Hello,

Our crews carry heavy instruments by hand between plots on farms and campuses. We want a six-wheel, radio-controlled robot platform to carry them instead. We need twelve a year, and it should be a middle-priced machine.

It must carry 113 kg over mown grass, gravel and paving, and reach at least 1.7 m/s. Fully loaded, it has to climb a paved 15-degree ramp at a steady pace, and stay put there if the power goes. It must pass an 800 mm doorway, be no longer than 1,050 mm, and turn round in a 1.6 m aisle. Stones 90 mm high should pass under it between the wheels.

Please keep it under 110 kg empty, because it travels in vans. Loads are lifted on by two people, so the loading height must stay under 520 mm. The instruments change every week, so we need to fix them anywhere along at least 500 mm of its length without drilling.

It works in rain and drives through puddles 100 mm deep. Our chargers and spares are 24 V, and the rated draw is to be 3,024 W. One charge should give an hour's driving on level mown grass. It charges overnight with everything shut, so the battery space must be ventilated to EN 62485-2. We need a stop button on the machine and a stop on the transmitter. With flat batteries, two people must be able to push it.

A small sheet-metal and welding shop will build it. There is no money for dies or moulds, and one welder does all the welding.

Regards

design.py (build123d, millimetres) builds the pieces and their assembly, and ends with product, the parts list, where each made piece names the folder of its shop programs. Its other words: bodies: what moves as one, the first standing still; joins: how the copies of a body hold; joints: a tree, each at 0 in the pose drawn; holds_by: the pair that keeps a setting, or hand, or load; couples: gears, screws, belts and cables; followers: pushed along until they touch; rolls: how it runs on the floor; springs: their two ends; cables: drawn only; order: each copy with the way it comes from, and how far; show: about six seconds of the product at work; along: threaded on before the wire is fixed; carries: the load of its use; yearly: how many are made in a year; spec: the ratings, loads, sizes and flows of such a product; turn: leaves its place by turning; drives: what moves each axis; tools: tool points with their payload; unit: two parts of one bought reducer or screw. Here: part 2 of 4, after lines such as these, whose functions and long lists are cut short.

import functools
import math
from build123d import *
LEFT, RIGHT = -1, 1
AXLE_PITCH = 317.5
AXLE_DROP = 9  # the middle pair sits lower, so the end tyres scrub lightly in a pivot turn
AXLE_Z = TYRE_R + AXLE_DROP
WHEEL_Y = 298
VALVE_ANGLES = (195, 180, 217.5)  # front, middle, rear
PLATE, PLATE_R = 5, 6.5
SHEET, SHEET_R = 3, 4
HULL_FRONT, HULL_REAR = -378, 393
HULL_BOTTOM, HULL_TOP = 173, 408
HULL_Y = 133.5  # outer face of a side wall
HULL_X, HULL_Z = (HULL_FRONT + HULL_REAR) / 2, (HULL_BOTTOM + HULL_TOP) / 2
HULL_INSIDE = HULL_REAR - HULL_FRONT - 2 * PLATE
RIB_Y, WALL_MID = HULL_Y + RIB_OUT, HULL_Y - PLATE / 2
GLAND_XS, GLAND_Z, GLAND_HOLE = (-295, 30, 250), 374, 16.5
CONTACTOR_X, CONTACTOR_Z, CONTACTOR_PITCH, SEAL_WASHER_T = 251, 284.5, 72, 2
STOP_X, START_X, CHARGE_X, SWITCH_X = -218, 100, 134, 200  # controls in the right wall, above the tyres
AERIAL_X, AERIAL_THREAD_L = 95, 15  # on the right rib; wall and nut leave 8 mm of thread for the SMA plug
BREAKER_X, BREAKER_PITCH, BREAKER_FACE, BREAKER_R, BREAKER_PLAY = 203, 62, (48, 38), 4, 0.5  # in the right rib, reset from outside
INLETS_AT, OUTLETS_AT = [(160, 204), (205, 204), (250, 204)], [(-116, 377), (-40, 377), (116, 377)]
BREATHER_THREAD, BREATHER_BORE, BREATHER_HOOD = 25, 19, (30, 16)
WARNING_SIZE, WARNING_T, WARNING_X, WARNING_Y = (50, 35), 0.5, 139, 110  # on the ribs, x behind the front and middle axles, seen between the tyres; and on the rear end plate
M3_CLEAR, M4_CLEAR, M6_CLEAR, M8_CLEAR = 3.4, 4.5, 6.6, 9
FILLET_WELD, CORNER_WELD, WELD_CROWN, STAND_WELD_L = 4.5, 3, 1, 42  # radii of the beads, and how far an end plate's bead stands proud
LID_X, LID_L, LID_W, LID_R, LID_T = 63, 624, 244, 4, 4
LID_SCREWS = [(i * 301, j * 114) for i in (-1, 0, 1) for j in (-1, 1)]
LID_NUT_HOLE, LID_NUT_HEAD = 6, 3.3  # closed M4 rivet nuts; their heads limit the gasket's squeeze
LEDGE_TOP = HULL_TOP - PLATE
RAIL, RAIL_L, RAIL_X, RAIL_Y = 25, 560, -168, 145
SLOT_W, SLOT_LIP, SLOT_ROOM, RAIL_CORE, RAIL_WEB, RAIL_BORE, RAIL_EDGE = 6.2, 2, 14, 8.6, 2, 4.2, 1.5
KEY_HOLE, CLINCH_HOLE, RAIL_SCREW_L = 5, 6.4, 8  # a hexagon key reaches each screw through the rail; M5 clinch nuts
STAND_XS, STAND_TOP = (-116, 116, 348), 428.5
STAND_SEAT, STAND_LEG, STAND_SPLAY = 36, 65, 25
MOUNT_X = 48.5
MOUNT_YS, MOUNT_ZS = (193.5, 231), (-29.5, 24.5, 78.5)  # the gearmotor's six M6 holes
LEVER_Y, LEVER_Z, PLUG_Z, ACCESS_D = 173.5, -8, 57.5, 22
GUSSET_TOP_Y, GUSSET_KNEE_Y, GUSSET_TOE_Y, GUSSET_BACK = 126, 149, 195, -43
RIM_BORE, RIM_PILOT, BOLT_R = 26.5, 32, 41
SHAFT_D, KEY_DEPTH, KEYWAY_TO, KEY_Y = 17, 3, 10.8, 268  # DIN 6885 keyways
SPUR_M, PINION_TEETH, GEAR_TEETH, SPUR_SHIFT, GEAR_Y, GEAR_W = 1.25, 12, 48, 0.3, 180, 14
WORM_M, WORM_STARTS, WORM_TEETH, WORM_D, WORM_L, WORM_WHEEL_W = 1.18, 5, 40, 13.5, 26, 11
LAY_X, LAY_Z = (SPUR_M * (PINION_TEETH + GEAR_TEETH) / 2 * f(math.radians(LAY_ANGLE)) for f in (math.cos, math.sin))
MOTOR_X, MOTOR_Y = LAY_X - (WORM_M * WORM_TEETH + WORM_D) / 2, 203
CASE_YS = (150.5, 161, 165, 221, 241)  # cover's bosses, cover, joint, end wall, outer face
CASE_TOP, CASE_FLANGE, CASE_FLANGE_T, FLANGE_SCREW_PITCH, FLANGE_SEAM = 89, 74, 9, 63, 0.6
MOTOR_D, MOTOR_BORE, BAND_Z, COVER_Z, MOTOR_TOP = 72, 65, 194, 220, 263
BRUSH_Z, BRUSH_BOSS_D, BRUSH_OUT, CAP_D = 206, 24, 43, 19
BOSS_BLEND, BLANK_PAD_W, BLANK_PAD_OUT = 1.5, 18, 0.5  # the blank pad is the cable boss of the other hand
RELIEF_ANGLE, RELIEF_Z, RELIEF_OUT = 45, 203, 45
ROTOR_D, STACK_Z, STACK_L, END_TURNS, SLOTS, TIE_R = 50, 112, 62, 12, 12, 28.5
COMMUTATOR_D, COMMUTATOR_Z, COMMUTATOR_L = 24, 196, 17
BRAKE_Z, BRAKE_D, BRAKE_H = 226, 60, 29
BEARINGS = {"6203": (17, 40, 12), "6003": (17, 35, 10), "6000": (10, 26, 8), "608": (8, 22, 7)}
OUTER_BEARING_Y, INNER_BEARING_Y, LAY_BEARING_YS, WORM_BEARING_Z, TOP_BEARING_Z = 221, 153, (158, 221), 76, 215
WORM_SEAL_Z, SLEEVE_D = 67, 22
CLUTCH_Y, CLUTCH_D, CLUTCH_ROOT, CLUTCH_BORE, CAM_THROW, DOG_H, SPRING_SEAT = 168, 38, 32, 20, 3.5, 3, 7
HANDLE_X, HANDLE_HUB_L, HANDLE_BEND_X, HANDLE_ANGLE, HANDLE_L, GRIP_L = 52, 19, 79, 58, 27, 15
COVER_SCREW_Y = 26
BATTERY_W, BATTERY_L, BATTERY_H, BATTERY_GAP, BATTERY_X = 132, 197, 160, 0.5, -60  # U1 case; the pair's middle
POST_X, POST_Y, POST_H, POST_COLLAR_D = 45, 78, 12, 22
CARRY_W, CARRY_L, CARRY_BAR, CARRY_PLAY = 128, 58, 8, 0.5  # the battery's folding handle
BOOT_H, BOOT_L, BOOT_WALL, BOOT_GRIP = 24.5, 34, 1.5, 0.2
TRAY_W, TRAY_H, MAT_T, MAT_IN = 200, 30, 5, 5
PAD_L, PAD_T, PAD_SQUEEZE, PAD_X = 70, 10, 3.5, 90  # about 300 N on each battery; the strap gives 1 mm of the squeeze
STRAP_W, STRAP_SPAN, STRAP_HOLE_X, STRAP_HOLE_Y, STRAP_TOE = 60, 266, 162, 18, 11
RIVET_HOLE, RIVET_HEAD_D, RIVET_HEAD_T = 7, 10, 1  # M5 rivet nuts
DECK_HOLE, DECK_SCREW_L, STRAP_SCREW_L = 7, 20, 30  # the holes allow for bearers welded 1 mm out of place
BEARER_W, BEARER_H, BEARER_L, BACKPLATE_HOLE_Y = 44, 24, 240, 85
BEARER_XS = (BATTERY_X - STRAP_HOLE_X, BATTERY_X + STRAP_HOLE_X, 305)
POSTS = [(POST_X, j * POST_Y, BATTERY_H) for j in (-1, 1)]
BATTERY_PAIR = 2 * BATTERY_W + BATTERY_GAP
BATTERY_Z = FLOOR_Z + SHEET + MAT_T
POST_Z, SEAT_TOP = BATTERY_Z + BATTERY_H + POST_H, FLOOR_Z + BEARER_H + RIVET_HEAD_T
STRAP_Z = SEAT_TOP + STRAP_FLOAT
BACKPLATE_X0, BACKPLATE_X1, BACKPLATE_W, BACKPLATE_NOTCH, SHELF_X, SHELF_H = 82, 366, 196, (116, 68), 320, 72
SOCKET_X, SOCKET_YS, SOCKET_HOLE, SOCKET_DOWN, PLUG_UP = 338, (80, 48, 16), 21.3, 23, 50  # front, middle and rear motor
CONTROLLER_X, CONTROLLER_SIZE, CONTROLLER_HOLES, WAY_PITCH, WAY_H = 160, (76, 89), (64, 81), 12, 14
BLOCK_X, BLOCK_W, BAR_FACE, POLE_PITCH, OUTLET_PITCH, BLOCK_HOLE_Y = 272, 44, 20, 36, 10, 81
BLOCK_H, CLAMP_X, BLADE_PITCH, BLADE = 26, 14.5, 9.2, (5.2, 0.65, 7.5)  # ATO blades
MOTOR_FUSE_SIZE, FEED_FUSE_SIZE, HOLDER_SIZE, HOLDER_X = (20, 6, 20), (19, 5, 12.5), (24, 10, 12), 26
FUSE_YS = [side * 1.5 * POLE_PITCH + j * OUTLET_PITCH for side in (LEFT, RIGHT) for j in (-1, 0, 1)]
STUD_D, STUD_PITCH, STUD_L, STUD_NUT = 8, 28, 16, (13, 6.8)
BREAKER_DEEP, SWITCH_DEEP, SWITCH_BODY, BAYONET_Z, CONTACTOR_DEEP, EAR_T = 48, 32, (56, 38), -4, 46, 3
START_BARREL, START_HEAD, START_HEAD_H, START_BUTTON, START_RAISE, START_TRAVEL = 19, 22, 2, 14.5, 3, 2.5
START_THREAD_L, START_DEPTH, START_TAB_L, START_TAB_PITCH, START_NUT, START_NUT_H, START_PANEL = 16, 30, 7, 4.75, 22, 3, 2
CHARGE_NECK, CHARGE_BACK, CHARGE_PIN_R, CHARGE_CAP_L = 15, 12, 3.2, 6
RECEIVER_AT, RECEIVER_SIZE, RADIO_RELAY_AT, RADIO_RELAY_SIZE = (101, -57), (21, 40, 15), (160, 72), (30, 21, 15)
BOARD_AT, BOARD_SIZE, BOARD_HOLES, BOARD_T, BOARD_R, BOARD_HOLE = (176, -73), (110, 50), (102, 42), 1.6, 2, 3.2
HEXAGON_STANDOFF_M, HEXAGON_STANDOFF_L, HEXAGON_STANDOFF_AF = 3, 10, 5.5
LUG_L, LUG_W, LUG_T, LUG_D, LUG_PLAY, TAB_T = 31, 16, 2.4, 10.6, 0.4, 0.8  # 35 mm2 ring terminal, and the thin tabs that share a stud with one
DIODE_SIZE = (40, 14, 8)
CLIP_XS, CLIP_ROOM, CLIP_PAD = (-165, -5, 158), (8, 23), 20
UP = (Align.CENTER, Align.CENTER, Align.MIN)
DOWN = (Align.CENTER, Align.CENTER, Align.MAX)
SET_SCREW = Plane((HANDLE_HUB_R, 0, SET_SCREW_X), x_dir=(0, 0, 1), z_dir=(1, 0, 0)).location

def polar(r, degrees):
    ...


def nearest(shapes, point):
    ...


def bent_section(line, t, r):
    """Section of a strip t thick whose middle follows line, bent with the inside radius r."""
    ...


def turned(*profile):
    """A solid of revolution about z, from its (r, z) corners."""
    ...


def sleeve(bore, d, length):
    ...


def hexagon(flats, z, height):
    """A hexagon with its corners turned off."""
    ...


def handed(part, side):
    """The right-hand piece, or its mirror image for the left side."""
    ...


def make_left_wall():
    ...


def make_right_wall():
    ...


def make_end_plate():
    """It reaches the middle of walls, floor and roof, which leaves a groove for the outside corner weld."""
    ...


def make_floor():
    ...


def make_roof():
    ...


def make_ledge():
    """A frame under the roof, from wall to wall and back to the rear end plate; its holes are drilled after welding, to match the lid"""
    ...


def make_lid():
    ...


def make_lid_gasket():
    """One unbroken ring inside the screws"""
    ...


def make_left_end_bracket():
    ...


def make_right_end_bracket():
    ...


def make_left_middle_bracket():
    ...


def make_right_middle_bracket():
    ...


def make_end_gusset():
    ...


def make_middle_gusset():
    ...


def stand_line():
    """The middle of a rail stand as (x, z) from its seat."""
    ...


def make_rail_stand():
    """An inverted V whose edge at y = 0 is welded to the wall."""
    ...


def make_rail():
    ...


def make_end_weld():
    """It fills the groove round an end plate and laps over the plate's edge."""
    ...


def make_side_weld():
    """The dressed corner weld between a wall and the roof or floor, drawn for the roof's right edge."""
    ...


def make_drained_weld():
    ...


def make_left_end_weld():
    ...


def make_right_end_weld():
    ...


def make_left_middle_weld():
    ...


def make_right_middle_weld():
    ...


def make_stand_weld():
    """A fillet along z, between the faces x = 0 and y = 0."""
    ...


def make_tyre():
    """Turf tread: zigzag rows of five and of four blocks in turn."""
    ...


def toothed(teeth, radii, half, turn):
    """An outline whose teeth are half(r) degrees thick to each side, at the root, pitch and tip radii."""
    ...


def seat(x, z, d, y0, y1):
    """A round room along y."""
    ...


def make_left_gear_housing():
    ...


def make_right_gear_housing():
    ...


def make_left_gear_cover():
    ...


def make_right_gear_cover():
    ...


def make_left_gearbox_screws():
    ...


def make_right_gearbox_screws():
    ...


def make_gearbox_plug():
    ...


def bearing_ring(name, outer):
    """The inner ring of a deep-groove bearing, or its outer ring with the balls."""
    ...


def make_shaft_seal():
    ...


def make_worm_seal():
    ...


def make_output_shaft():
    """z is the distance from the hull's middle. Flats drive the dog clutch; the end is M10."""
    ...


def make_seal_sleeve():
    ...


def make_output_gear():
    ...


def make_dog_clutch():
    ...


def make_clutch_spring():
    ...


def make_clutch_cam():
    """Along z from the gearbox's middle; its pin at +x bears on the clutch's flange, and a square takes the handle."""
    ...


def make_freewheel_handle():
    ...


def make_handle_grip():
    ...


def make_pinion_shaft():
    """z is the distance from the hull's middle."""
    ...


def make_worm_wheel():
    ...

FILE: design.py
def make_worm_shaft():
    """The rotor's shaft with a right-hand worm on its lower end; z is the height above the axle."""
    lead, start = WORM_STARTS * math.pi * WORM_M, LAY_Z - WORM_L / 2
    twist, r = 360 * WORM_L / lead, WORM_D / 2
    half = lambda at: 180 * (math.pi * WORM_M / 2 - 0.2 - 2 * (at - r) * math.tan(math.radians(20))) / lead
    section = Plane.XY.offset(start) * toothed(WORM_STARTS, (r - 1.25 * WORM_M, r, r + 0.9 * WORM_M), half, -twist / 2)
    top, shoulder = BRAKE_Z + 9, WORM_BEARING_Z + BEARINGS["6003"][2]
    with BuildPart() as shaft:
        add(Solid.extrude_linear_with_rotation(section.face(), (0, 0, start), (0, 0, WORM_L), twist))
        add(turned((0, start + WORM_L), (4.5, start + WORM_L), (4.5, WORM_SEAL_Z - 10), (SHAFT_D / 2, WORM_SEAL_Z - 3), (SHAFT_D / 2, shoulder), (10, shoulder), (10, shoulder + 4), (6, shoulder + 4),
                   (6, TOP_BEARING_Z), (5, TOP_BEARING_Z), (5, BRAKE_Z), (0, BRAKE_Z)))
        with Locations((0, 0, BRAKE_Z)):  # square for the brake disc
            Box(7, 7, top - BRAKE_Z, align=UP)
    return shaft.part


def winding_slots():
    with BuildSketch() as slots:
        with PolarLocations(0, SLOTS):
            Polygon((12, -1.2), (22.5, -3.6), (22.5, 3.6), (12, 1.2), align=None)
    return slots.sketch


def make_armature():
    with BuildPart() as stack:
        with BuildSketch():
            Circle(ROTOR_D / 2)
            Circle(6, mode=Mode.SUBTRACT)
            add(winding_slots(), mode=Mode.SUBTRACT)
            with PolarLocations(ROTOR_D / 2, SLOTS):
                Rectangle(6, 2, mode=Mode.SUBTRACT)
        extrude(amount=STACK_L)
    return stack.part


def make_winding():
    with BuildPart() as winding:
        extrude(winding_slots(), amount=STACK_L)
        for z, way in ((0, -1), (STACK_L, 1)):
            add(turned((9, z), (23, z), (23, z + way * END_TURNS / 2), (19, z + way * END_TURNS), (12, z + way * END_TURNS), (9, z + way * END_TURNS / 2)))
    return winding.part


def make_commutator():
    with BuildPart() as commutator:
        add(sleeve(12, COMMUTATOR_D, COMMUTATOR_L))
        with PolarLocations(COMMUTATOR_D / 2, SLOTS, 180 / SLOTS):
            Box(2, 0.6, COMMUTATOR_L, align=UP, mode=Mode.SUBTRACT)
    return commutator.part


def make_motor_tube():
    return sleeve(MOTOR_BORE, MOTOR_D, BAND_Z - CASE_TOP)


def make_field_magnets():
    with BuildPart() as magnets:
        add(sleeve(ROTOR_D + 1.2, MOTOR_BORE, STACK_L + 8))
        Box(MOTOR_D, 20, STACK_L + 8, align=UP, mode=Mode.SUBTRACT)
    return magnets.part


def make_tie_bolts():
    with BuildPart() as bolts:
        with Locations((-TIE_R, 0, COVER_Z), (TIE_R, 0, COVER_Z)):
            add(cap_screw(4, COVER_Z - CASE_TOP + 6))
    return bolts.part


@functools.cache
def brush_end():
    """The bright end casting, with a brush boss to each side and the cable's hole toward the hull."""
    r, bearing = MOTOR_D / 2, BEARINGS["6000"]
    with BuildPart() as casting:
        with Locations((0, 0, BAND_Z)):
            Cylinder(r, COVER_Z - BAND_Z, align=UP)
        with BuildSketch(Plane.XZ):
            with Locations((0, BRUSH_Z)):
                Circle(BRUSH_BOSS_D / 2)
                Rectangle(BRUSH_BOSS_D, BRUSH_Z - BAND_Z, align=(Align.CENTER, Align.MAX))
        extrude(amount=BRUSH_OUT, both=True)
        fillet([e for e in casting.edges(Select.NEW) if e.center().Z > BAND_Z + 1], BOSS_BLEND)
        with BuildSketch(Plane.YZ.rotated((0, 0, RELIEF_ANGLE))):
            with Locations((0, RELIEF_Z)):
                Circle(BLANK_PAD_W / 2)
                Rectangle(BLANK_PAD_W, RELIEF_Z - BAND_Z, align=(Align.CENTER, Align.MAX))
        extrude(amount=r + BLANK_PAD_OUT)
        add(turned((0, COVER_Z), (16, COVER_Z), (16, BRAKE_Z), (0, BRAKE_Z)))
        add(turned((r - 4, COVER_Z), (r - 2, COVER_Z), (r - 2, COVER_Z + 5), (r - 4, COVER_Z + 5)))
        add(turned((0, BAND_Z), (r - 4, BAND_Z), (r - 4, TOP_BEARING_Z), (bearing[1] / 2, TOP_BEARING_Z), (bearing[1] / 2, TOP_BEARING_Z + bearing[2]), (9.5, TOP_BEARING_Z + bearing[2]), (9.5, BRAKE_Z), (0, BRAKE_Z)), mode=Mode.SUBTRACT)
        for side in (LEFT, RIGHT):  # brush holders
            with Locations((0, side * (r + COMMUTATOR_D / 2) / 2, BRUSH_Z)):
                Box(13, r - COMMUTATOR_D / 2 - 4, 15)
        add([seat(0, BRUSH_Z, CAP_D, y, y + 7) for y in (-BRUSH_OUT, BRUSH_OUT - 7)], mode=Mode.SUBTRACT)
        with Locations((0, 0, BRUSH_Z)):
            Box(8, 2 * BRUSH_OUT, 10, mode=Mode.SUBTRACT)
        with Locations((-TIE_R, 0, COVER_Z), (TIE_R, 0, COVER_Z)):
            Cylinder(M4_CLEAR / 2, 20, mode=Mode.SUBTRACT)
            Cylinder(3.6, 6, align=UP, mode=Mode.SUBTRACT)
        add(Solid.make_cylinder(5, r, Plane((*polar(r / 2, -RELIEF_ANGLE), RELIEF_Z), z_dir=(*polar(1, -RELIEF_ANGLE), 0))), mode=Mode.SUBTRACT)
    return casting.part


def make_left_brush_end():
    return handed(brush_end(), LEFT)


def make_right_brush_end():
    return handed(brush_end(), RIGHT)


def make_brushes():
    with BuildPart() as brushes:
        Box(8, COMMUTATOR_D + 28, 10)
        Cylinder(COMMUTATOR_D / 2 + 0.05, 10, mode=Mode.SUBTRACT)
    return brushes.part


def make_brush_springs():
    with BuildPart() as springs:
        for way in (90, -90):
            with Locations(Rot(way, 0, 0) * Pos(0, 0, COMMUTATOR_D / 2 + 14)):
                add(sleeve(5.5, 7, BRUSH_OUT - 7 - COMMUTATOR_D / 2 - 14))
    return springs.part


def make_brush_caps():
    cap = turned((0, -7), (CAP_D / 2, -7), (CAP_D / 2, 0.5), (CAP_D / 2 - 1, 1.5), (0, 1.5))
    with BuildPart() as caps:
        for way in (90, -90):
            with Locations(Rot(way, 0, 0) * Pos(0, 0, BRUSH_OUT)):
                add(cap)
                with Locations((0, 0, 1.5)):
                    Box(12, 1.5, 3, rotation=(0, 0, 25), mode=Mode.SUBTRACT)
    return caps.part


def make_strain_relief():
    r = MOTOR_D / 2
    return turned((3.6, r - 5), (5, r - 5), (5, r), (7, r), (7, r + 3), (5.5, r + 4), (5, RELIEF_OUT), (3.6, RELIEF_OUT))


def make_brake():
    """Base plate, three pillars, pressure plate and coil body."""
    r = BRAKE_D / 2
    with BuildPart() as brake:
        add(sleeve(14, BRAKE_D, 2.5))
        with PolarLocations(r - 3, 3):
            Cylinder(3, 10, align=UP)
        add(turned((7, 7.5), (r, 7.5), (r, 10.5), (r - 1, 10.5), (r - 1, 11), (r, 11), (r, BRAKE_H), (7, BRAKE_H)))
    return brake.part


def make_brake_disc():
    with BuildPart() as disc:
        with BuildSketch(Plane.XY.offset(2.6)):
            Circle(BRAKE_D / 2 - 7)
            Rectangle(7, 7, mode=Mode.SUBTRACT)
        extrude(amount=4.8)
    return disc.part


def make_cover_screws():
    with BuildPart() as screws:
        with Locations(*[(0, j * COVER_SCREW_Y, MOTOR_TOP - COVER_Z) for j in (-1, 1)]):
            add(turned((0, -8), (1.5, -8), (1.5, -1.3), (2.8, 0), (1.5, 0.6), (0, 0.6)))
    return screws.part


def make_top_cover():
    r, h = MOTOR_D / 2, MOTOR_TOP - COVER_Z
    with BuildPart() as cover:
        with BuildSketch(Plane.XZ) as profile:
            Polygon((r - 2, 0), (r, 0), (r, h), (21, h), (21, h - 1), (19.5, h - 1), (19.5, h - 0.4), (0, h - 0.4), (0, h - 3), (r - 2, h - 3), align=None)
            fillet(nearest(profile.vertices(), (r, h)), 1.5)
        revolve(axis=Axis.Z)
        add(make_cover_screws(), mode=Mode.SUBTRACT)
    return cover.part


# ---------------------------------------------------------------- standard parts

def shank(d, length):
    return [(0, -length), (d / 2 - 0.6, -length), (d / 2, 0.6 - length), (d / 2, 0)]


def cap_screw(d, length):
    head, key = {4: (7, 3), 5: (8.5, 4), 6: (10, 5), 8: (13, 6)}[d]
    with BuildPart() as screw:
        add(turned(*shank(d, length), (head / 2, 0), (head / 2, 0.9 * d), (head / 2 - 0.1 * d, d), (0, d)))
        with BuildSketch(Plane.XY.offset(d)):
            RegularPolygon(key / 2, 6, major_radius=False)
        extrude(amount=-0.55 * d, mode=Mode.SUBTRACT)
    return screw.part


def button_screw(d, length):
    head, high, key = {3: (5.7, 1.65, 2), 4: (7.6, 2.2, 2.5), 5: (9.5, 2.75, 3), 6: (10.5, 3.3, 4)}[d]
    with BuildPart() as screw:
        with BuildSketch(Plane.XZ):
            with BuildLine():
                Polyline((0.7 * key, high), (0, high), *shank(d, length), (head / 2, 0), (head / 2, 0.15 * high))
                RadiusArc((head / 2, 0.15 * high), (0.7 * key, high), -0.6 * head)
            make_face()
        revolve(axis=Axis.Z)
        with BuildSketch(Plane.XY.offset(high)):
            RegularPolygon(key / 2, 6, major_radius=False)
        extrude(amount=-0.6 * high, mode=Mode.SUBTRACT)
    return screw.part


def hex_bolt(d, length):
    flats, high = {6: (10, 4), 8: (13, 5.3)}[d]
    with BuildPart() as bolt:
        add(hexagon(flats, 0, high))
        add(turned(*shank(d, length), (0, 0)))
    return bolt.part


def plain_nut(d, flats, high):
    with BuildPart() as nut:
        add(hexagon(flats, 0, high))
        Hole(d / 2, 2 * high)
    return nut.part


def lock_nut(d):
    flats, metal, high = {4: (7, 3.2, 5), 6: (10, 5.2, 7), 8: (13, 6.8, 9.2), 10: (16, 8.4, 11.4)}[d]
    with BuildPart() as nut:
        add(plain_nut(d, flats, metal))
        add(turned((d / 2, metal), (0.47 * flats, metal), (0.4 * flats, high), (d / 2, high)))
    return nut.part


def make_rivet_nut():
    return turned((2.8, RIVET_HEAD_T), (RIVET_HEAD_D / 2, RIVET_HEAD_T), (RIVET_HEAD_D / 2, 0), (RIVET_HOLE / 2, 0), (RIVET_HOLE / 2, -14.1), (3.1, -14.5), (2.5, -14.5), (2.5, -9), (2.8, -9))


def make_lid_nut():
    r = LID_NUT_HOLE / 2
    return turned((2.2, LID_NUT_HEAD), (4.5, LID_NUT_HEAD), (4.5, 0), (r, 0), (r, -16), (r - 0.5, -16.5), (0, -16.5), (0, -15.5), (2, -15.5), (2, -7.5), (2.2, -7.5))


def flanged_screw(length):
    """ISO 7380-2, M5."""
    with BuildPart() as screw:
        add([button_screw(5, length), sleeve(8, 11.8, 1)])
    return screw.part


def make_set_screw():
    with BuildPart() as screw:
        add(turned((0, -3), (1.15, -3), (1.5, -2.65), (1.5, 0), (0, 0)))
        with BuildSketch():
            RegularPolygon(0.75, 6, major_radius=False)
        extrude(amount=-1.2, mode=Mode.SUBTRACT)
    return screw.part


def spring_washer(bore, d, t):
    with BuildPart() as washer:
        add(sleeve(bore, d, t))
        with Locations(Location((d / 2, 0, t / 2), (30, 0, 0))):  # the slanting split
            Box(d, 0.4, 4 * t, mode=Mode.SUBTRACT)
    return washer.part


def make_sealing_washer():
    return sleeve(6.1, 12, SEAL_WASHER_T)


def make_breather():
    """M25 x 1.5; its hood opens toward +y, which is fitted downward. The insect mesh in the mouth is not drawn"""
    (w, h), r, wall = BREATHER_HOOD, BREATHER_THREAD / 2, 2
    with BuildPart() as breather:
        for inset, mode in ((0, Mode.ADD), (wall, Mode.SUBTRACT)):
            with BuildSketch(Plane.XY.offset(inset)):
                Circle(w / 2 - inset)
                Rectangle(w - 2 * inset, w / 2 + wall, align=(Align.CENTER, Align.MIN))
            extrude(amount=h - 2 * inset, mode=mode)
        add(turned((0, -12), (r - 0.7, -12), (r, -11.3), (r, 0), (0, 0)))
        with Locations((0, 0, wall)):
            Cylinder(BREATHER_BORE / 2, h, align=DOWN, mode=Mode.SUBTRACT)
    return breather.part


def make_breather_nut():
    return plain_nut(BREATHER_THREAD, 32, 6)


def make_clinch_nut():
    return turned((2.5, -0.9), (CLINCH_HOLE / 2, -0.9), (CLINCH_HOLE / 2, 0), (4.35, 0), (4.35, 2), (2.5, 2))


def make_gland():
    """M16 x 1.5, its dome nut drawn down on the 7 mm motor cable."""
    with BuildPart() as gland:
        add(turned((0, -12), (7.3, -12), (8, -11.3), (8, 0), (9.5, 0), (9.5, 1), (8, 1), (8, 16), (9.1, 16), (9.1, 19), (8, 21.5), (6, 23), (0, 23)))
        add([hexagon(19, 1, 4.5), hexagon(19, 8, 8)])
        Cylinder(3.6, 60, mode=Mode.SUBTRACT)
        Cylinder(5.6, 24, mode=Mode.SUBTRACT)  # the free bore behind the seal
    return gland.part


def make_gland_nut():
    return plain_nut(16, 22, 5)


# ---------------------------------------------------------------- inside the hull

def bearer_line():
    x, z = (BEARER_W - SHEET) / 2, BEARER_H - SHEET / 2
    return [(-x, 0), (-x, z), (x, z), (x, 0)]


def make_bearer():
    """A channel across the floor, with holes for rivet nuts."""
    with BuildPart() as bearer:
        with BuildSketch(Plane.XZ):
            add(bent_section(bearer_line(), SHEET, SHEET_R))
        extrude(amount=BEARER_L / 2, both=True)
        with Locations(*[(0, j * y, BEARER_H) for y in (STRAP_HOLE_Y, BACKPLATE_HOLE_Y) for j in (-1, 1)]):
            Hole(RIVET_HOLE / 2)
    return bearer.part


def tray_line():
    y = (TRAY_W + SHEET) / 2
    return [(-y, TRAY_H), (-y, SHEET / 2), (y, SHEET / 2), (y, TRAY_H)]


def make_battery_tray():
    with BuildPart() as tray:
        with BuildSketch(Plane.YZ):
            add(bent_section(tray_line(), SHEET, SHEET_R))
        extrude(amount=BATTERY_PAIR / 2 - MAT_IN, both=True)
    return tray.part


def soft_sheet(length, width, t):
    with BuildPart() as sheet:
        with BuildSketch():
            RectangleRounded(length, width, MAT_IN)
        extrude(amount=t)
    return sheet.part


def make_battery_mat():
    return soft_sheet(BATTERY_PAIR - 2 * MAT_IN, TRAY_W - 2 * MAT_IN, MAT_T)


def make_strap_pad():
    """At its free thickness, placed in the middle of the narrower gap between strap and battery"""
    return soft_sheet(PAD_L, STRAP_W - MAT_IN, PAD_T)


def make_warning_label():
    """Its print is not drawn"""
    return soft_sheet(*WARNING_SIZE, WARNING_T)


def strap_line():
    top = BATTERY_Z + BATTERY_H + PAD_T - PAD_SQUEEZE - STRAP_Z + PLATE / 2
    half = [((STRAP_SPAN + PLATE) / 2, top), ((STRAP_SPAN + PLATE) / 2, PLATE / 2), (STRAP_HOLE_X + STRAP_TOE, PLATE / 2)]
    return [(-x, z) for x, z in half[::-1]] + half


def make_battery_strap():
    with BuildPart() as strap:
        with BuildSketch(Plane.XZ):
            add(bent_section(strap_line(), PLATE, PLATE_R))
        extrude(amount=STRAP_W / 2, both=True)
        with GridLocations(2 * STRAP_HOLE_X, 2 * STRAP_HOLE_Y, 2, 2):
            Hole(DECK_HOLE / 2)
    return strap.part


def backplate_line():
    x, z = BACKPLATE_X1 - SHEET / 2, SHELF_H - SHEET / 2
    return [(BACKPLATE_X0, SHEET / 2), (x, SHEET / 2), (x, z), (SHELF_X, z)]


def corners(centre, pitches):
    return [(centre[0] + i * pitches[0] / 2, centre[1] + j * pitches[1] / 2) for i in (-1, 1) for j in (-1, 1)]


BACKPLATE_SCREWS = [(x, j * BACKPLATE_HOLE_Y) for x in BEARER_XS[1:] for j in (-1, 1)]
STRAP_SCREWS = corners((BATTERY_X, 0), (2 * STRAP_HOLE_X, 2 * STRAP_HOLE_Y))
UNIT_SCREWS = corners((CONTROLLER_X, 0), CONTROLLER_HOLES) + [(BLOCK_X, j * BLOCK_HOLE_Y) for j in (-1, 1)]
STANDOFFS = corners(BOARD_AT, BOARD_HOLES)
SOCKETS = [(SOCKET_X, side * y) for side in (LEFT, RIGHT) for y in SOCKET_YS]


def make_backplate():
    """Its rear edge folds up and over into a shelf for the six motor sockets."""
    with BuildPart() as plate:
        with BuildSketch(Plane.XZ):
            add(bent_section(backplate_line(), SHEET, SHEET_R))
        extrude(amount=BACKPLATE_W / 2, both=True)
        with BuildSketch():
            with Locations((BACKPLATE_X0, 0)):  # clears the battery strap's foot
                RectangleRounded(2 * (BACKPLATE_NOTCH[0] - BACKPLATE_X0), BACKPLATE_NOTCH[1], SHEET_R)
            for places, d in ((BACKPLATE_SCREWS, DECK_HOLE), (UNIT_SCREWS, M4_CLEAR), (STANDOFFS, M3_CLEAR)):
                with Locations(*places):
                    Circle(d / 2)
        extrude(amount=SHEET, mode=Mode.SUBTRACT)
        with Locations(*[(x, y, SHELF_H) for x, y in SOCKETS]):
            Hole(SOCKET_HOLE / 2, SHEET)
    return plate.part


def make_brake_board():
    with BuildPart() as board:
        with BuildSketch():
            RectangleRounded(*BOARD_SIZE, BOARD_R)
            with GridLocations(*BOARD_HOLES, 2, 2):
                Circle(BOARD_HOLE / 2, mode=Mode.SUBTRACT)
        extrude(amount=BOARD_T)
    return board.part


def carry_outline(play):
    """The folded handle in plan; it swings up about y, over the battery's middle."""
    with BuildSketch() as outline:
        with Locations(((CARRY_BAR / 2 - CARRY_L) / 2, 0)):
            RectangleRounded(CARRY_L + CARRY_BAR / 2 + 2 * play, CARRY_W + 2 * play, CARRY_BAR / 4 + play)
        Rectangle(2 * (CARRY_L - CARRY_BAR - play), CARRY_W - 2 * (CARRY_BAR + play), mode=Mode.SUBTRACT)
    return outline.sketch


def carry_pins():
    return [seat(0, BATTERY_H - CARRY_BAR / 2, CARRY_BAR / 2, y, y + CARRY_BAR) for y in (-CARRY_W / 2 - CARRY_BAR / 2, CARRY_W / 2 - CARRY_BAR / 2)]


def make_battery():
    with BuildPart() as battery:
        Box(BATTERY_W - 2, BATTERY_L - 2, BATTERY_H - 18, align=UP)
        with Locations((0, 0, BATTERY_H)):
            Box(BATTERY_W, BATTERY_L, 18, align=DOWN)
        fillet(battery.edges().filter_by(Axis.Z), 5)
        with Locations(*POSTS):
            add(make_battery_post(), mode=Mode.SUBTRACT)
        with BuildSketch(Plane.XY.offset(BATTERY_H)):  # recess for the handle, and room for the fingers that raise it
            add(carry_outline(CARRY_PLAY))
            with Locations((2 * CARRY_BAR - CARRY_L, 0)):
                Rectangle(3 * CARRY_BAR, CARRY_W / 2)
        extrude(amount=-CARRY_BAR, mode=Mode.SUBTRACT)
        add(carry_pins(), mode=Mode.SUBTRACT)
    return battery.part


def make_battery_handle():
    """Drawn folded, with no joint; raised, it leaves 112 x 46 for the hand"""
    with BuildPart() as handle:
        extrude(Plane.XY.offset(BATTERY_H) * carry_outline(0), amount=-CARRY_BAR)
        fillet(handle.edges().filter_by(Axis.Y).group_by(Axis.X)[-1], CARRY_BAR / 2 - 0.1)
        add(carry_pins())
    return handle.part


def make_battery_post():
    """Tapped M6; its square root is moulded into the lid."""
    r = POST_COLLAR_D / 2
    with BuildPart() as post:
        add(turned((0, -5), (6, -5), (6, 0), (r, 0), (r, 2), (8, 2), (8, POST_H), (3, POST_H), (3, 1), (0, 1)))
        with Locations((0, 0, -5)):
            Box(16, 16, 5, align=DOWN)
    return post.part


def make_post_boot():
    """It grips the post's collar, and covers post, bolt and lug."""
    with BuildPart() as boot:
        for wall, top, mode in ((BOOT_WALL, BOOT_H, Mode.ADD), (0, BOOT_H - BOOT_WALL, Mode.SUBTRACT)):
            with BuildSketch():
                Circle(POST_COLLAR_D / 2 - BOOT_GRIP + wall)
                Rectangle(BOOT_L, LUG_D + 1 + 2 * wall, align=(Align.MIN, Align.CENTER))
            extrude(amount=top, mode=mode)
    return boot.part


def terminal_stud():
    """M8; a lug lies on its collar at z = 0, and its square head is moulded into the unit."""
    r = STUD_D / 2
    with BuildPart() as stud:
        add(turned((0, -6), (r, -6), (r, -2), (LUG_W / 2, -2), (LUG_W / 2, 0), (r, 0), (r, STUD_L - 0.6), (r - 0.6, STUD_L), (0, STUD_L)))
        with Locations((0, 0, -6)):
            Box(12, 12, 4, align=DOWN)
    return stud.part


def stud_places(z):
    return [Pos(i * STUD_PITCH / 2, 0, z) for i in (-1, 1)]


def make_breaker():
    """Its flange bears on the wall's inner face at z = 0; its sealed face, with reset lever and trip button, looks out toward -z."""
    with BuildPart() as breaker:
        with BuildSketch():
            RectangleRounded(76, 52, 5)
            with GridLocations(BREAKER_PITCH, 0, 2, 1):
                Circle(M4_CLEAR / 2, mode=Mode.SUBTRACT)
        extrude(amount=EAR_T)
        with BuildSketch(Plane.XY.offset(-PLATE - 1)):
            RectangleRounded(*BREAKER_FACE, BREAKER_R)
        extrude(amount=PLATE + BREAKER_DEEP - 1)
        with BuildSketch(Plane.XY.offset(-PLATE - 1)):
            with Locations((0, -7)):
                SlotOverall(34, 8)
            with Locations((0, 9)):
                Circle(4)
        extrude(amount=-5)
        with Locations(*stud_places(BREAKER_DEEP)):
            add(terminal_stud(), mode=Mode.SUBTRACT)
    return breaker.part


def make_contactor():
    """Its bracket lies on z = 0; the coil's two tabs point to -y."""
    with BuildPart() as contactor:
        with BuildSketch():
            SlotCenterToCenter(CONTACTOR_PITCH, 18)
            with GridLocations(CONTACTOR_PITCH, 0, 2, 1):
                Circle(M6_CLEAR / 2, mode=Mode.SUBTRACT)
        extrude(amount=EAR_T)
        add(turned((0, 0), (24, 0), (24, CONTACTOR_DEEP - 12), (25, CONTACTOR_DEEP - 12), (25, CONTACTOR_DEEP - 4), (23, CONTACTOR_DEEP - 2), (0, CONTACTOR_DEEP - 2)))
        with Locations(*stud_places(CONTACTOR_DEEP)):
            add(terminal_stud(), mode=Mode.SUBTRACT)
        with Locations((-4, -27, CONTACTOR_DEEP - 8), (4, -27, CONTACTOR_DEEP - 8)):
            Box(6.3, 10, 0.8)
    return contactor.part


def make_main_switch():
    """Its shoulder bears on the wall's inner face at z = 0; the M22 neck points to -z."""
    with BuildPart() as switch:
        with BuildSketch():
            RectangleRounded(*SWITCH_BODY, 10)
        extrude(amount=SWITCH_DEEP - 2)
        add(turned((6.05, 0), (6.05, -14), (11, -14), (11, 0)))
        with Locations((0, 0, BAYONET_Z)):  # room and way in for the key's cross pin
            Cylinder(8.7, 3.2, mode=Mode.SUBTRACT)
            Box(3.4, 17, 14, align=DOWN, mode=Mode.SUBTRACT)
        with Locations(*stud_places(SWITCH_DEEP)):
            add(terminal_stud(), mode=Mode.SUBTRACT)
    return switch.part


def make_switch_key():
    """Drawn switched on; it comes out only after a quarter turn to off."""
    with BuildPart() as key:
        add(turned((0, 0), (6, 0), (6, -15), (10, -15), (10, -22), (0, -22)))
        with BuildSketch(Plane.XY.offset(-22)):
            SlotOverall(44, 9)
        extrude(amount=-14)
        with Locations((0, 0, BAYONET_Z)):
            Cylinder(1.5, 16.4, rotation=(0, 90, 0))
    return key.part


def make_panel_nut():
    return plain_nut(22, 27, 6)


def make_stop_body():
    return turned((0, -13), (11, -13), (11, 0), (14.75, 0), (14.75, 10), (13.75, 11), (9.1, 11), (9.1, 5), (0, 5))


def make_stop_head():
    with BuildPart() as head:
        add(turned((0, 10), (9, 10), (9, 20), (20, 20), (20, 39), (0, 39)))
        fillet(head.edges().group_by(Axis.Z)[-1], 9)
    return head.part


def make_stop_contacts():
    with BuildPart() as contacts:
        with Locations((0, 0, -13)):
            Box(29.5, 29.5, 6, align=DOWN)
            Box(38, 10, 34, align=DOWN)
    return contacts.part

def make_start_body():
    """Its head bears on the wall's outer face at z = 0."""
    with BuildPart() as body:
        add(turned((0, -START_DEPTH), (START_BARREL / 2 - 1, -START_DEPTH), (START_BARREL / 2 - 1, -START_THREAD_L), (START_BARREL / 2, -START_THREAD_L), (START_BARREL / 2, 0),
                   (START_HEAD / 2, 0), (START_HEAD / 2, START_HEAD_H), (0, START_HEAD_H)))
        chamfer(body.edges().sort_by(Axis.Z)[-1], 0.8)
        with Locations((0, 0, -START_DEPTH)):
            with GridLocations(START_TAB_PITCH, 0, 3, 1):
                Box(0.5, 2.8, START_TAB_L, align=DOWN)
        with Locations((0, 0, START_HEAD_H)):
            Cylinder(START_BUTTON / 2 + 0.1, 2 * START_TRAVEL + 0.1, align=DOWN, mode=Mode.SUBTRACT)
    return body.part


def make_start_button():
    with BuildPart() as button:
        with Locations((0, 0, START_HEAD_H - START_TRAVEL)):
            Cylinder(START_BUTTON / 2, START_TRAVEL + START_RAISE, align=UP)
        fillet(button.edges().sort_by(Axis.Z)[-1], 0.25)
    return button.part


def make_start_nut():
    with BuildPart() as nut:
        with BuildSketch(Plane.XY.offset(-START_PANEL)):
            RegularPolygon(START_NUT / 2, 6, major_radius=False)
            Circle(START_BARREL / 2 + 0.04, mode=Mode.SUBTRACT)
        extrude(amount=-START_NUT_H)
    return nut.part


def make_charge_socket():
    """Its flange bears on the wall's inner face at z = 0. Plus, minus and inhibit lie sunk in their holes; a keyway takes the plug one way only."""
    face = 1 - CHARGE_NECK
    with BuildPart() as socket:
        add(turned((0, face), (6.6, face), (6.6, -CHARGE_NECK), (8, -CHARGE_NECK), (8, 0), (9.5, 0), (9.5, 2.5), (8, 2.5), (8, 7.5), (0, 7.5)))
        with Locations(*[(*polar(CHARGE_PIN_R, a), 7.5) for a in (0, 90, 180)]):
            Cylinder(1, CHARGE_BACK - 7.5, align=UP)
        with Locations(*[(*polar(CHARGE_PIN_R, a), face) for a in (0, 90, 180)]):
            Cylinder(1, 10, align=UP, mode=Mode.SUBTRACT)
        with Locations((0, -5.4, face)):
            Box(2.4, 2, 10, align=UP, mode=Mode.SUBTRACT)
    return socket.part


def make_charge_socket_nut():
    return plain_nut(16, 18, 2.5)


def make_charge_cap():
    """It screws over the socket's neck; its tether is not drawn"""
    return turned((8, CHARGE_CAP_L), (10, CHARGE_CAP_L), (10, -1), (9, -2), (0, -2), (0, 0), (8, 0))


def make_aerial():
    return turned((0, -AERIAL_THREAD_L), (3.175, -AERIAL_THREAD_L), (3.175, 0), (15, 0), (15, 5), (12, 8), (0, 8))


def make_aerial_nut():
    return plain_nut(6.35, 8, 2)


def make_controller_sink():
    with BuildPart() as sink:
        with BuildSketch():
            RectangleRounded(*CONTROLLER_SIZE, 2)
            with GridLocations(*CONTROLLER_HOLES, 2, 2):
                Circle(M4_CLEAR / 2, mode=Mode.SUBTRACT)
        extrude(amount=EAR_T)
        Box(40, CONTROLLER_SIZE[1], 12, align=UP)
        with GridLocations(5.5, 0, 8, 1):
            Box(1.5, CONTROLLER_SIZE[1], 36, align=UP)
        with BuildSketch(Plane.XY.offset(36)):  # fan
            Rectangle(40, 40)
            Circle(18.5, mode=Mode.SUBTRACT)
            Circle(9)
            with PolarLocations(13.5, 7):
                Rectangle(12, 3, rotation=25)
        extrude(amount=10)
    return sink.part


def make_controller_board():
    with BuildPart() as board:
        with Locations(*[(i * (CONTROLLER_SIZE[0] / 4 + 10), 0, EAR_T) for i in (-1, 1)]):
            Box(CONTROLLER_SIZE[0] / 2 - 20, 6 * WAY_PITCH, 3, align=UP)
    return board.part


def make_controller_terminals():
    """M1A, M1B, B+, B-, M2A and M2B toward +x; 0 V, 5 V, S1 and S2 toward -x."""
    edge = CONTROLLER_SIZE[0] / 2
    with BuildPart() as terminals:
        for x, ways, pitch, high in ((edge - 7, 6, WAY_PITCH, 18), (7 - edge, 4, 5, 13)):
            with Locations((x, 0, EAR_T + 3)):
                Box(14, ways * pitch - 0.5, high, align=UP)
            with Locations((x, 0, EAR_T + 3 + high)):
                with GridLocations(0, pitch, 1, ways):
                    Cylinder(pitch / 3, 4, mode=Mode.SUBTRACT)
    return terminals.part


def poles():
    with BuildSketch() as bars:
        with GridLocations(0, POLE_PITCH, 1, 4):
            Rectangle(2 * BAR_FACE, POLE_PITCH - 5)
        with GridLocations(0, 3 * POLE_PITCH, 1, 2):  # the outer poles reach their outlets only through the fuses
            Rectangle(2, POLE_PITCH, mode=Mode.SUBTRACT)
            with GridLocations(0, OUTLET_PITCH, 1, 2):
                Rectangle(BAR_FACE, 1.5, align=(Align.MIN, Align.CENTER), mode=Mode.SUBTRACT)
    return bars.sketch


def block_ways():
    """An inlet at -x and three outlets at +x on each pole, as (end, y, bore)."""
    return [(end, (k - 1.5) * POLE_PITCH + j * OUTLET_PITCH, d) for k in range(4) for end, j, d in ((-1, 0, 9), (1, -1, 5), (1, 0, 5), (1, 1, 5))]


def blade_fuse(size):
    with BuildPart() as fuse:
        Box(*size, align=UP)
        with GridLocations(BLADE_PITCH, 0, 2, 1):
            Box(*BLADE, align=DOWN)
    return fuse.part


def make_motor_fuse():
    return blade_fuse(MOTOR_FUSE_SIZE)


def make_distribution_block():
    with BuildPart() as block:
        with BuildSketch():
            RectangleRounded(BLOCK_W, 2 * BLOCK_HOLE_Y + 14, 4)
            with GridLocations(0, 2 * BLOCK_HOLE_Y, 1, 2):
                Circle(M4_CLEAR / 2, mode=Mode.SUBTRACT)
        extrude(amount=EAR_T)
        Box(BLOCK_W, 4 * POLE_PITCH + 4, BLOCK_H, align=UP)
        extrude(Plane.XY.offset(WAY_H - 6) * poles(), amount=12, mode=Mode.SUBTRACT)
        with Locations(*[(CLAMP_X * end, y, WAY_H) for end, y, _ in block_ways()]):
            Cylinder(3.7, 20, align=UP, mode=Mode.SUBTRACT)
        add([Solid.make_cylinder(d / 2, BLOCK_W, Plane((CLAMP_X * end, y, WAY_H), z_dir=(end, 0, 0))) for end, y, d in block_ways()], mode=Mode.SUBTRACT)
        with Locations(*[(0, y, BLOCK_H) for y in FUSE_YS]):
            add(make_motor_fuse(), mode=Mode.SUBTRACT)
    return block.part


def make_distribution_bars():
    with BuildPart() as bars:
        extrude(Plane.XY.offset(WAY_H - 6) * poles(), amount=12)
        with Locations(*[(CLAMP_X * end, y, WAY_H + 6) for end, y, _ in block_ways()]):  # clamp screws
            Cylinder(3.5, 4, align=UP)
        with Locations(*[(0, y, BLOCK_H) for y in FUSE_YS]):  # the sprung jaws
            with GridLocations(BLADE_PITCH, 0, 2, 1):
                Box(BLADE[0], BLADE[1] - 0.04, BLADE[2] + 1, align=DOWN, mode=Mode.SUBTRACT)
    return bars.part


def small_case(size):
    with BuildPart() as case:
        Box(*size, align=UP)
        fillet(case.edges().filter_by(Axis.Z), 2)
    return case.part


def make_receiver():
    return small_case(RECEIVER_SIZE)


def make_radio_relay():
    return small_case(RADIO_RELAY_SIZE)


def make_motor_socket():
    """M21 behind and before its flange; a rib in its mouth keys the plug."""
    with BuildPart() as socket:
        add(turned((0, -SOCKET_DOWN), (8, -SOCKET_DOWN), (8, -13), (10.5, -13), (10.5, 0), (13, 0), (13, 3), (10.5, 3), (10.5, 13), (8, 13), (8, 3), (0, 3)))
        with Locations((8, 0, 3)):
            Box(2, 2, 10, align=UP)
    return socket.part


def make_socket_nut():
    return plain_nut(21, 25, 5)


def make_motor_plug():
    with BuildPart() as plug:
        add(turned((0, 3), (7.9, 3), (7.9, 13), (10.5, 13), (10.5, 4), (14, 4), (14, 19), (11.5, 21), (11.5, 40), (9, 42), (9, PLUG_UP - 2), (6, PLUG_UP), (0, PLUG_UP)))
        with Locations((7.4, 0, 3)):
            Box(1.2, 2.2, 10, align=UP, mode=Mode.SUBTRACT)
    return plug.part


def palm(stud, length, t):
    """The flat ring of a terminal, with its tongue toward +x."""
    with BuildPart() as ring:
        with BuildSketch():
            Circle(LUG_W / 2)
            Rectangle(length, LUG_D - 2, align=(Align.MIN, Align.CENTER))
            Circle((stud + LUG_PLAY) / 2, mode=Mode.SUBTRACT)
        extrude(amount=t)
    return ring.part


def ring_terminal(stud):
    with BuildPart() as lug:
        add(palm(stud, LUG_W, LUG_T))
        with Locations(Location((LUG_L, 0, LUG_D / 2), (0, 90, 0))):
            Cylinder(LUG_D / 2 - 0.05, LUG_L - LUG_W + 3, align=DOWN)
            Cylinder(LUG_D / 2 - 1.2, LUG_L - LUG_W, align=DOWN, mode=Mode.SUBTRACT)
    return lug.part


def make_tab():
    """Of a fuse holder or the return diode: it lies on a main lug, under the same nut."""
    return palm(STUD_D, HOLDER_X - HOLDER_SIZE[0] / 2, TAB_T)


def make_fuse_holder():
    """On the end of its tab; the sprung jaws are drawn as tight slots"""
    with BuildPart() as holder:
        with Locations((HOLDER_X, 0, 0)):
            Box(*HOLDER_SIZE, align=UP)
        with Locations((HOLDER_X, 0, HOLDER_SIZE[2])):
            with GridLocations(BLADE_PITCH, 0, 2, 1):
                Box(BLADE[0], BLADE[1] - 0.04, BLADE[2] + 1, align=DOWN, mode=Mode.SUBTRACT)
    return holder.part


def make_return_diode():
    """Its moulded body spans the ends of two tabs that point to -y."""
    with BuildPart() as diode:
        with Locations((0, HOLDER_SIZE[0] / 2 - HOLDER_X, 0)):
            Box(*DIODE_SIZE, align=(Align.CENTER, Align.MAX, Align.MIN))
    return diode.part


def make_cable_clip():
    """Its adhesive pad lies on z = 0, above the loop."""
    (w, h), wall, pad = CLIP_ROOM, 1.5, 2
    with BuildPart() as clip:
        with Locations((0, w / 2, 0)):
            Box(CLIP_PAD, CLIP_PAD, pad, align=(Align.CENTER, Align.MIN, Align.MIN))
        Box(w, w + 2 * wall, pad + h + wall, align=UP)
        with Locations((0, 0, pad)):
            Box(w, w, h, align=UP, mode=Mode.SUBTRACT)
    return clip.part


def make_hexagon_standoff_standoff():
    with BuildPart() as standoff:
        Cylinder(0.59 * HEXAGON_STANDOFF_AF, HEXAGON_STANDOFF_L, align=UP)
        chamfer(standoff.edges().filter_by(GeomType.CIRCLE), 0.08 * HEXAGON_STANDOFF_AF)  # turned ends, which cut the hexagon's corners
        with BuildSketch():
            RegularPolygon(HEXAGON_STANDOFF_AF / 2, 6, major_radius=False, rotation=30)
        extrude(amount=HEXAGON_STANDOFF_L, mode=Mode.INTERSECT)
        Cylinder(HEXAGON_STANDOFF_M / 2, HEXAGON_STANDOFF_L, align=UP, mode=Mode.SUBTRACT)
    return standoff.part


# ---------------------------------------------------------------- places

NAMES = [f"{side} {axle}" for side in ("left", "right") for axle in ("front", "middle", "rear")]
UNITS = [(side, i * AXLE_PITCH, AXLE_Z - AXLE_DROP * (i == 0), VALVE_ANGLES[i + 1]) for side in (LEFT, RIGHT) for i in (-1, 0, 1)]
LEFTS, RIGHTS = UNITS[:3], UNITS[3:]
INNER_RIB = RIB_Y - PLATE


def place(origin, z_dir=(0, 0, 1), x_dir=(1, 0, 0)):
    return Plane(origin, x_dir=x_dir, z_dir=z_dir).location


def spot(unit, x=0, y=0, z=0):
    """A point of a drive unit: x and z from its axle, y outward from the hull's middle."""
    side, axle_x, axle_z, _ = unit
    return Vector(axle_x + x, side * y, axle_z + z)


def outward(unit, y, x=0, z=0):
    return place(spot(unit, x, y, z), (0, unit[0], 0))


def on_axle(unit, y):
    """Turned with the wheel, whose valve lies toward +x."""
    c, s = polar(1, unit[3])
    return place(spot(unit, y=y), (0, unit[0], 0), (c, 0, s))


def on_motor(unit, z):
    return Pos(spot(unit, MOTOR_X, MOTOR_Y, z))


def on_lever(unit, x_dir):
    return place(spot(unit, 0, LEVER_Y, LEVER_Z), (1, 0, 0), x_dir)


def in_right_wall(x, y, z, way):
    return place((x, y, z), (0, way, 0), (1, 0, 0))


def relief_way(unit):
    c, s = polar(1, RELIEF_ANGLE)
    return Vector(c, -unit[0] * s, 0)


FLIP = Rot(180, 0, 0)
WHEELS = [on_axle(u, WHEEL_Y) for u in UNITS]
BEARING_PLACES = {"6203": [outward(u, OUTER_BEARING_Y) for u in UNITS],
                  "6003": [outward(u, INNER_BEARING_Y) for u in UNITS] + [on_motor(u, WORM_BEARING_Z) for u in UNITS],
                  "608": [outward(u, y, LAY_X, LAY_Z) for y in LAY_BEARING_YS for u in UNITS],
                  "6000": [on_motor(u, TOP_BEARING_Z) for u in UNITS]}
GRIP = Pos(polar(HANDLE_L, HANDLE_ANGLE)[1], 0, HANDLE_BEND_X + polar(HANDLE_L, HANDLE_ANGLE)[0]) * Rot(0, HANDLE_ANGLE, 0)
GLANDS = [place((x, side * HULL_Y, GLAND_Z), (0, side, 0)) for side in (LEFT, RIGHT) for x in GLAND_XS]
STANDS = [(x, side) for side in (LEFT, RIGHT) for x in STAND_XS]
BATTERIES = [Pos(BATTERY_X + i * (BATTERY_W + BATTERY_GAP) / 2, 0, BATTERY_Z) * Rot(0, 0, 90 - 90 * i) for i in (-1, 1)]
STOP = in_right_wall(STOP_X, HULL_Y, GLAND_Z, 1)
START = in_right_wall(START_X, HULL_Y, GLAND_Z, 1)
SWITCH = in_right_wall(SWITCH_X, HULL_Y - PLATE, GLAND_Z, -1)
BREATHERS = [place((x, side * HULL_Y, z), (0, side, 0), (side, 0, 0)) for side, places in ((RIGHT, INLETS_AT), (LEFT, OUTLETS_AT)) for x, z in places]
WARNINGS = [place((x + WARNING_X, side * RIB_Y, HULL_Z), (0, side, 0), (-side, 0, 0)) for side in (LEFT, RIGHT) for x in (-AXLE_PITCH, 0)] + [
    place((HULL_REAR, side * WARNING_Y, HULL_Z), (1, 0, 0), (0, 1, 0)) for side in (LEFT, RIGHT)]
CHARGE = in_right_wall(CHARGE_X, HULL_Y - PLATE, GLAND_Z, -1)
AERIAL = in_right_wall(AERIAL_X, RIB_Y, HULL_Z, 1)
BREAKER = in_right_wall(BREAKER_X, INNER_RIB, HULL_Z, -1)
CONTACTOR = place((CONTACTOR_X, -INNER_RIB, CONTACTOR_Z), (0, 1, 0), (-1, 0, 0))
FRONT_POST, REAR_POST = (BATTERY_X + i * ((BATTERY_W + BATTERY_GAP) / 2 + POST_X) for i in (-1, 1))
# Battery minus, both ends of the series link, battery plus; then in and out of breaker, main switch and contactor.
POST_LUGS = [Pos(x, y, POST_Z) * Rot(0, 0, a) for x, y, a in ((FRONT_POST, POST_Y, -20), (FRONT_POST, -POST_Y, 0), (REAR_POST, -POST_Y, 180), (REAR_POST, POST_Y, 0))]
STUD_LUGS = [unit * Pos(i * STUD_PITCH / 2, 0, z) * Rot(0, 0, a) for unit, z, ends in (
    (BREAKER, BREAKER_DEEP, ((-1, 180), (1, 0))), (SWITCH, SWITCH_DEEP, ((1, 0), (-1, -90))), (CONTACTOR, CONTACTOR_DEEP, ((1, 0), (-1, 90)))) for i, a in ends]
# The fuse holders of the charging feed and the control feed, on the main switch; then the return diode's two tabs, on the contactor.
TABS = [lug * Pos(0, 0, LUG_T) * Rot(0, 0, a) for lug, a in zip(STUD_LUGS[2:], (-90, -90, -90, 180))]
POST_WASHERS = [lug * Pos(0, 0, LUG_T) for lug in POST_LUGS]
STUD_WASHERS = [lug * Pos(0, 0, LUG_T) for lug in STUD_LUGS[:2]] + [tab * Pos(0, 0, TAB_T) for tab in TABS]


def stand_weld_place(x, side, end):
    """Up from the foot of a stand's leg, between the leg's outer face and the wall."""
    (foot_x, foot_z), (down, out) = stand_line()[-1], polar(1, STAND_SPLAY)
    up, off_leg, off_wall = Vector(-end * out, 0, down), Vector(end * down, 0, out), Vector(0, side, 0)
    middle = Vector(x + end * foot_x, side * HULL_Y, STAND_TOP + foot_z) + off_leg * SHEET / 2 + up * (STAND_WELD_L / 2 - FILLET_WELD / 2)
    return place(middle, off_leg.cross(off_wall), off_leg)


if __name__ == "__main__":
    gusset_places = [Pos(spot(u, (MOUNT_X + GUSSET_BACK) / 2)) * Rot(0, 0, 90 - 90 * u[0]) for u in UNITS]

    def at(places, piece):
        return [p * piece for p in places]

    def motors(z):
        return [on_motor(u, z) for u in UNITS]

    def axles(y):
        return [on_axle(u, y) for u in UNITS]

    def bolts(angles, z):
        return [w * Pos(*polar(BOLT_R, a), z) for w in WHEELS for a in angles]

    lefts, rights = [Pos(spot(u)) for u in LEFTS], [Pos(spot(u)) for u in RIGHTS]
    assembly = Compound(children=[
        Location((HULL_X, 0, HULL_BOTTOM)) * make_floor(),  # Floor-1
        Location((HULL_X, 0, HULL_Z)) * make_left_wall(),  # Left wall-1
        Location((HULL_X, 0, HULL_Z)) * make_right_wall(),  # Right wall-1
        *at([place((x, 0, HULL_Z), (1, 0, 0), (0, 1, 0)) for x in (HULL_FRONT, HULL_REAR - PLATE)], make_end_plate()),  # End plate
        Location((HULL_X, 0, HULL_TOP - PLATE)) * make_roof(),  # Roof-1
        *at(lefts[::2], make_left_end_bracket()),  # Left end bracket
        *at(rights[::2], make_right_end_bracket()),  # Right end bracket
        lefts[1] * make_left_middle_bracket(),  # Left middle bracket-1
        rights[1] * make_right_middle_bracket(),  # Right middle bracket-1
        *at([gusset_places[k] for k in (0, 2, 3, 5)], make_end_gusset()),  # End gusset
        *at(gusset_places[1::3], make_middle_gusset()),  # Middle gusset
        *at([Pos(x, side * HULL_Y, STAND_TOP) * Rot(0, 0, 90 - 90 * side) for x, side in STANDS], make_rail_stand()),  # Rail stand
        *at([place((HULL_X + i * HULL_INSIDE / 2, 0, HULL_Z), (i, 0, 0), (0, 1, 0)) for i in (-1, 1)], make_end_weld()),  # End weld
        *at([Pos(HULL_X, 0, HULL_Z) * Rot(turn) * Pos(0, 0, LEDGE_TOP - HULL_Z) for turn in ((0, 0, 180), (180, 0, 0), (0, 180, 0))], make_side_weld()),  # Side weld
        Location((HULL_X, 0, LEDGE_TOP)) * make_drained_weld(),  # Drained weld-1
        *at(lefts[::2], make_left_end_weld()),  # Left end bracket weld
        *at(rights[::2], make_right_end_weld()),  # Right end bracket weld
        lefts[1] * make_left_middle_weld(),  # Left middle bracket weld-1
        rights[1] * make_right_middle_weld(),  # Right middle bracket weld-1
        *at([stand_weld_place(x, side, end) for x, side in STANDS for end in (-1, 1)], make_stand_weld()),  # Stand weld
        *at([Pos(RAIL_X, side * RAIL_Y, STAND_TOP + RAIL / 2) for side in (LEFT, RIGHT)], make_rail()),  # Rail
        *at([Pos(x, side * RAIL_Y, STAND_TOP - SHEET) * FLIP for x, side in STANDS], make_clinch_nut()),  # Clinch nut
        *at([Pos(x, side * RAIL_Y, STAND_TOP + SLOT_LIP) for x, side in STANDS], flanged_screw(RAIL_SCREW_L)),  # Rail screw
        Location((LID_X, 0, LEDGE_TOP - PLATE)) * make_ledge(),  # Ledge-1
        Location((LID_X, 0, LEDGE_TOP)) * make_lid_gasket(),  # Lid gasket-1
        Location((LID_X, 0, LEDGE_TOP + LID_NUT_HEAD)) * make_lid(),  # Lid-1
        *at([Pos(LID_X + x, y, LEDGE_TOP) for x, y in LID_SCREWS], make_lid_nut()),  # Lid nut
        *at([Pos(LID_X + x, y, LEDGE_TOP + LID_NUT_HEAD + LID_T) for x, y in LID_SCREWS], button_screw(4, 20)),  # Lid screw
        *at([Pos(x, y, SEAT_TOP - RIVET_HEAD_T) for x, y in BACKPLATE_SCREWS + STRAP_SCREWS], make_rivet_nut()),  # Rivet nut
        *at(GLANDS, make_gland()),  # Cable gland
        *at([g * Pos(0, 0, -PLATE) * FLIP for g in GLANDS], make_gland_nut()),  # Gland nut

        *at(lefts, make_left_gear_housing()),  # Left gear housing
        *at(rights, make_right_gear_housing()),  # Right gear housing
        *at(lefts, make_left_gear_cover()),  # Left gear cover
        *at(rights, make_right_gear_cover()),  # Right gear cover
        *at(lefts, make_left_gearbox_screws()),  # Left gearbox screws
        *at(rights, make_right_gearbox_screws()),  # Right gearbox screws
        *at([place(spot(u, MOUNT_X, LEVER_Y, PLUG_Z), (1, 0, 0), (0, 1, 0)) for u in UNITS], make_gearbox_plug()),  # Gearbox plug
        *at(BEARING_PLACES["6203"], bearing_ring("6203", True)),  # Bearing 6203 outer
        *at(BEARING_PLACES["6203"], bearing_ring("6203", False)),  # Bearing 6203 inner
        *at(BEARING_PLACES["6003"], bearing_ring("6003", True)),  # Bearing 6003 outer
        *at(BEARING_PLACES["6003"], bearing_ring("6003", False)),  # Bearing 6003 inner
        *at(BEARING_PLACES["608"], bearing_ring("608", True)),  # Bearing 608 outer
        *at(BEARING_PLACES["608"], bearing_ring("608", False)),  # Bearing 608 inner
        *at(BEARING_PLACES["6000"], bearing_ring("6000", True)),  # Bearing 6000 outer
        *at(BEARING_PLACES["6000"], bearing_ring("6000", False)),  # Bearing 6000 inner
        *at([outward(u, CASE_YS[-1]) * FLIP for u in UNITS], make_shaft_seal()),  # Shaft seal
        *at([m * FLIP for m in motors(WORM_SEAL_Z + 6)], make_worm_seal()),  # Worm seal
        *at(axles(0), make_output_shaft()),  # Output shaft
        *at(axles(OUTER_BEARING_Y + BEARINGS["6203"][2]), make_seal_sleeve()),  # Seal sleeve
        *at(axles(GEAR_Y), make_output_gear()),  # Output gear
        *at(axles(CLUTCH_Y), make_dog_clutch()),  # Dog clutch
        *at(axles(INNER_BEARING_Y + BEARINGS["6003"][2]), make_clutch_spring()),  # Clutch spring
        *at([on_lever(u, (0, 0, 1)) for u in UNITS], make_clutch_cam()),  # Clutch cam
        *at([on_lever(u, (0, u[0], 0)) for u in UNITS], make_freewheel_handle()),  # Freewheel handle
        *at([on_lever(u, (0, u[0], 0)) * GRIP for u in UNITS], make_handle_grip()),  # Handle grip
        *at([on_lever(u, (0, u[0], 0)) * SET_SCREW for u in UNITS], make_set_screw()),  # Handle screw
        *at([outward(u, 0, LAY_X, LAY_Z) for u in UNITS], make_pinion_shaft()),  # Pinion shaft
        *at([outward(u, MOTOR_Y, LAY_X, LAY_Z) for u in UNITS], make_worm_wheel()),  # Worm wheel
        *at(motors(0), make_worm_shaft()),  # Worm shaft
        *at(motors(STACK_Z), make_armature()),  # Armature
        *at(motors(STACK_Z), make_winding()),  # Winding
        *at(motors(COMMUTATOR_Z), make_commutator()),  # Commutator
        *at(motors(CASE_TOP), make_motor_tube()),  # Motor tube
        *at(motors(STACK_Z - 4), make_field_magnets()),  # Field magnets
        *at(motors(0), make_tie_bolts()),  # Tie bolts
        *at(motors(0)[:3], make_left_brush_end()),  # Left brush end
        *at(motors(0)[3:], make_right_brush_end()),  # Right brush end
        *at(motors(BRUSH_Z), make_brushes()),  # Brushes
        *at(motors(BRUSH_Z), make_brush_springs()),  # Brush springs
        *at(motors(BRUSH_Z), make_brush_caps()),  # Brush caps
        *at([place(spot(u, MOTOR_X, MOTOR_Y, RELIEF_Z), relief_way(u), (0, 0, 1)) for u in UNITS], make_strain_relief()),  # Strain relief
        *at(motors(BRAKE_Z), make_brake()),  # Brake
        *at(motors(BRAKE_Z), make_brake_disc()),  # Brake disc
        *at(motors(COVER_Z), make_top_cover()),  # Top cover
        *at(motors(COVER_Z), make_cover_screws()),  # Cover screws
        *at([place(spot(u, MOUNT_X + PLATE, y, z), (1, 0, 0), (0, 1, 0)) for u in UNITS for y in MOUNT_YS for z in MOUNT_ZS], cap_screw(6, 16)),  # Gearbox bolt

        *at(WHEELS, make_tyre()),  # Tyre
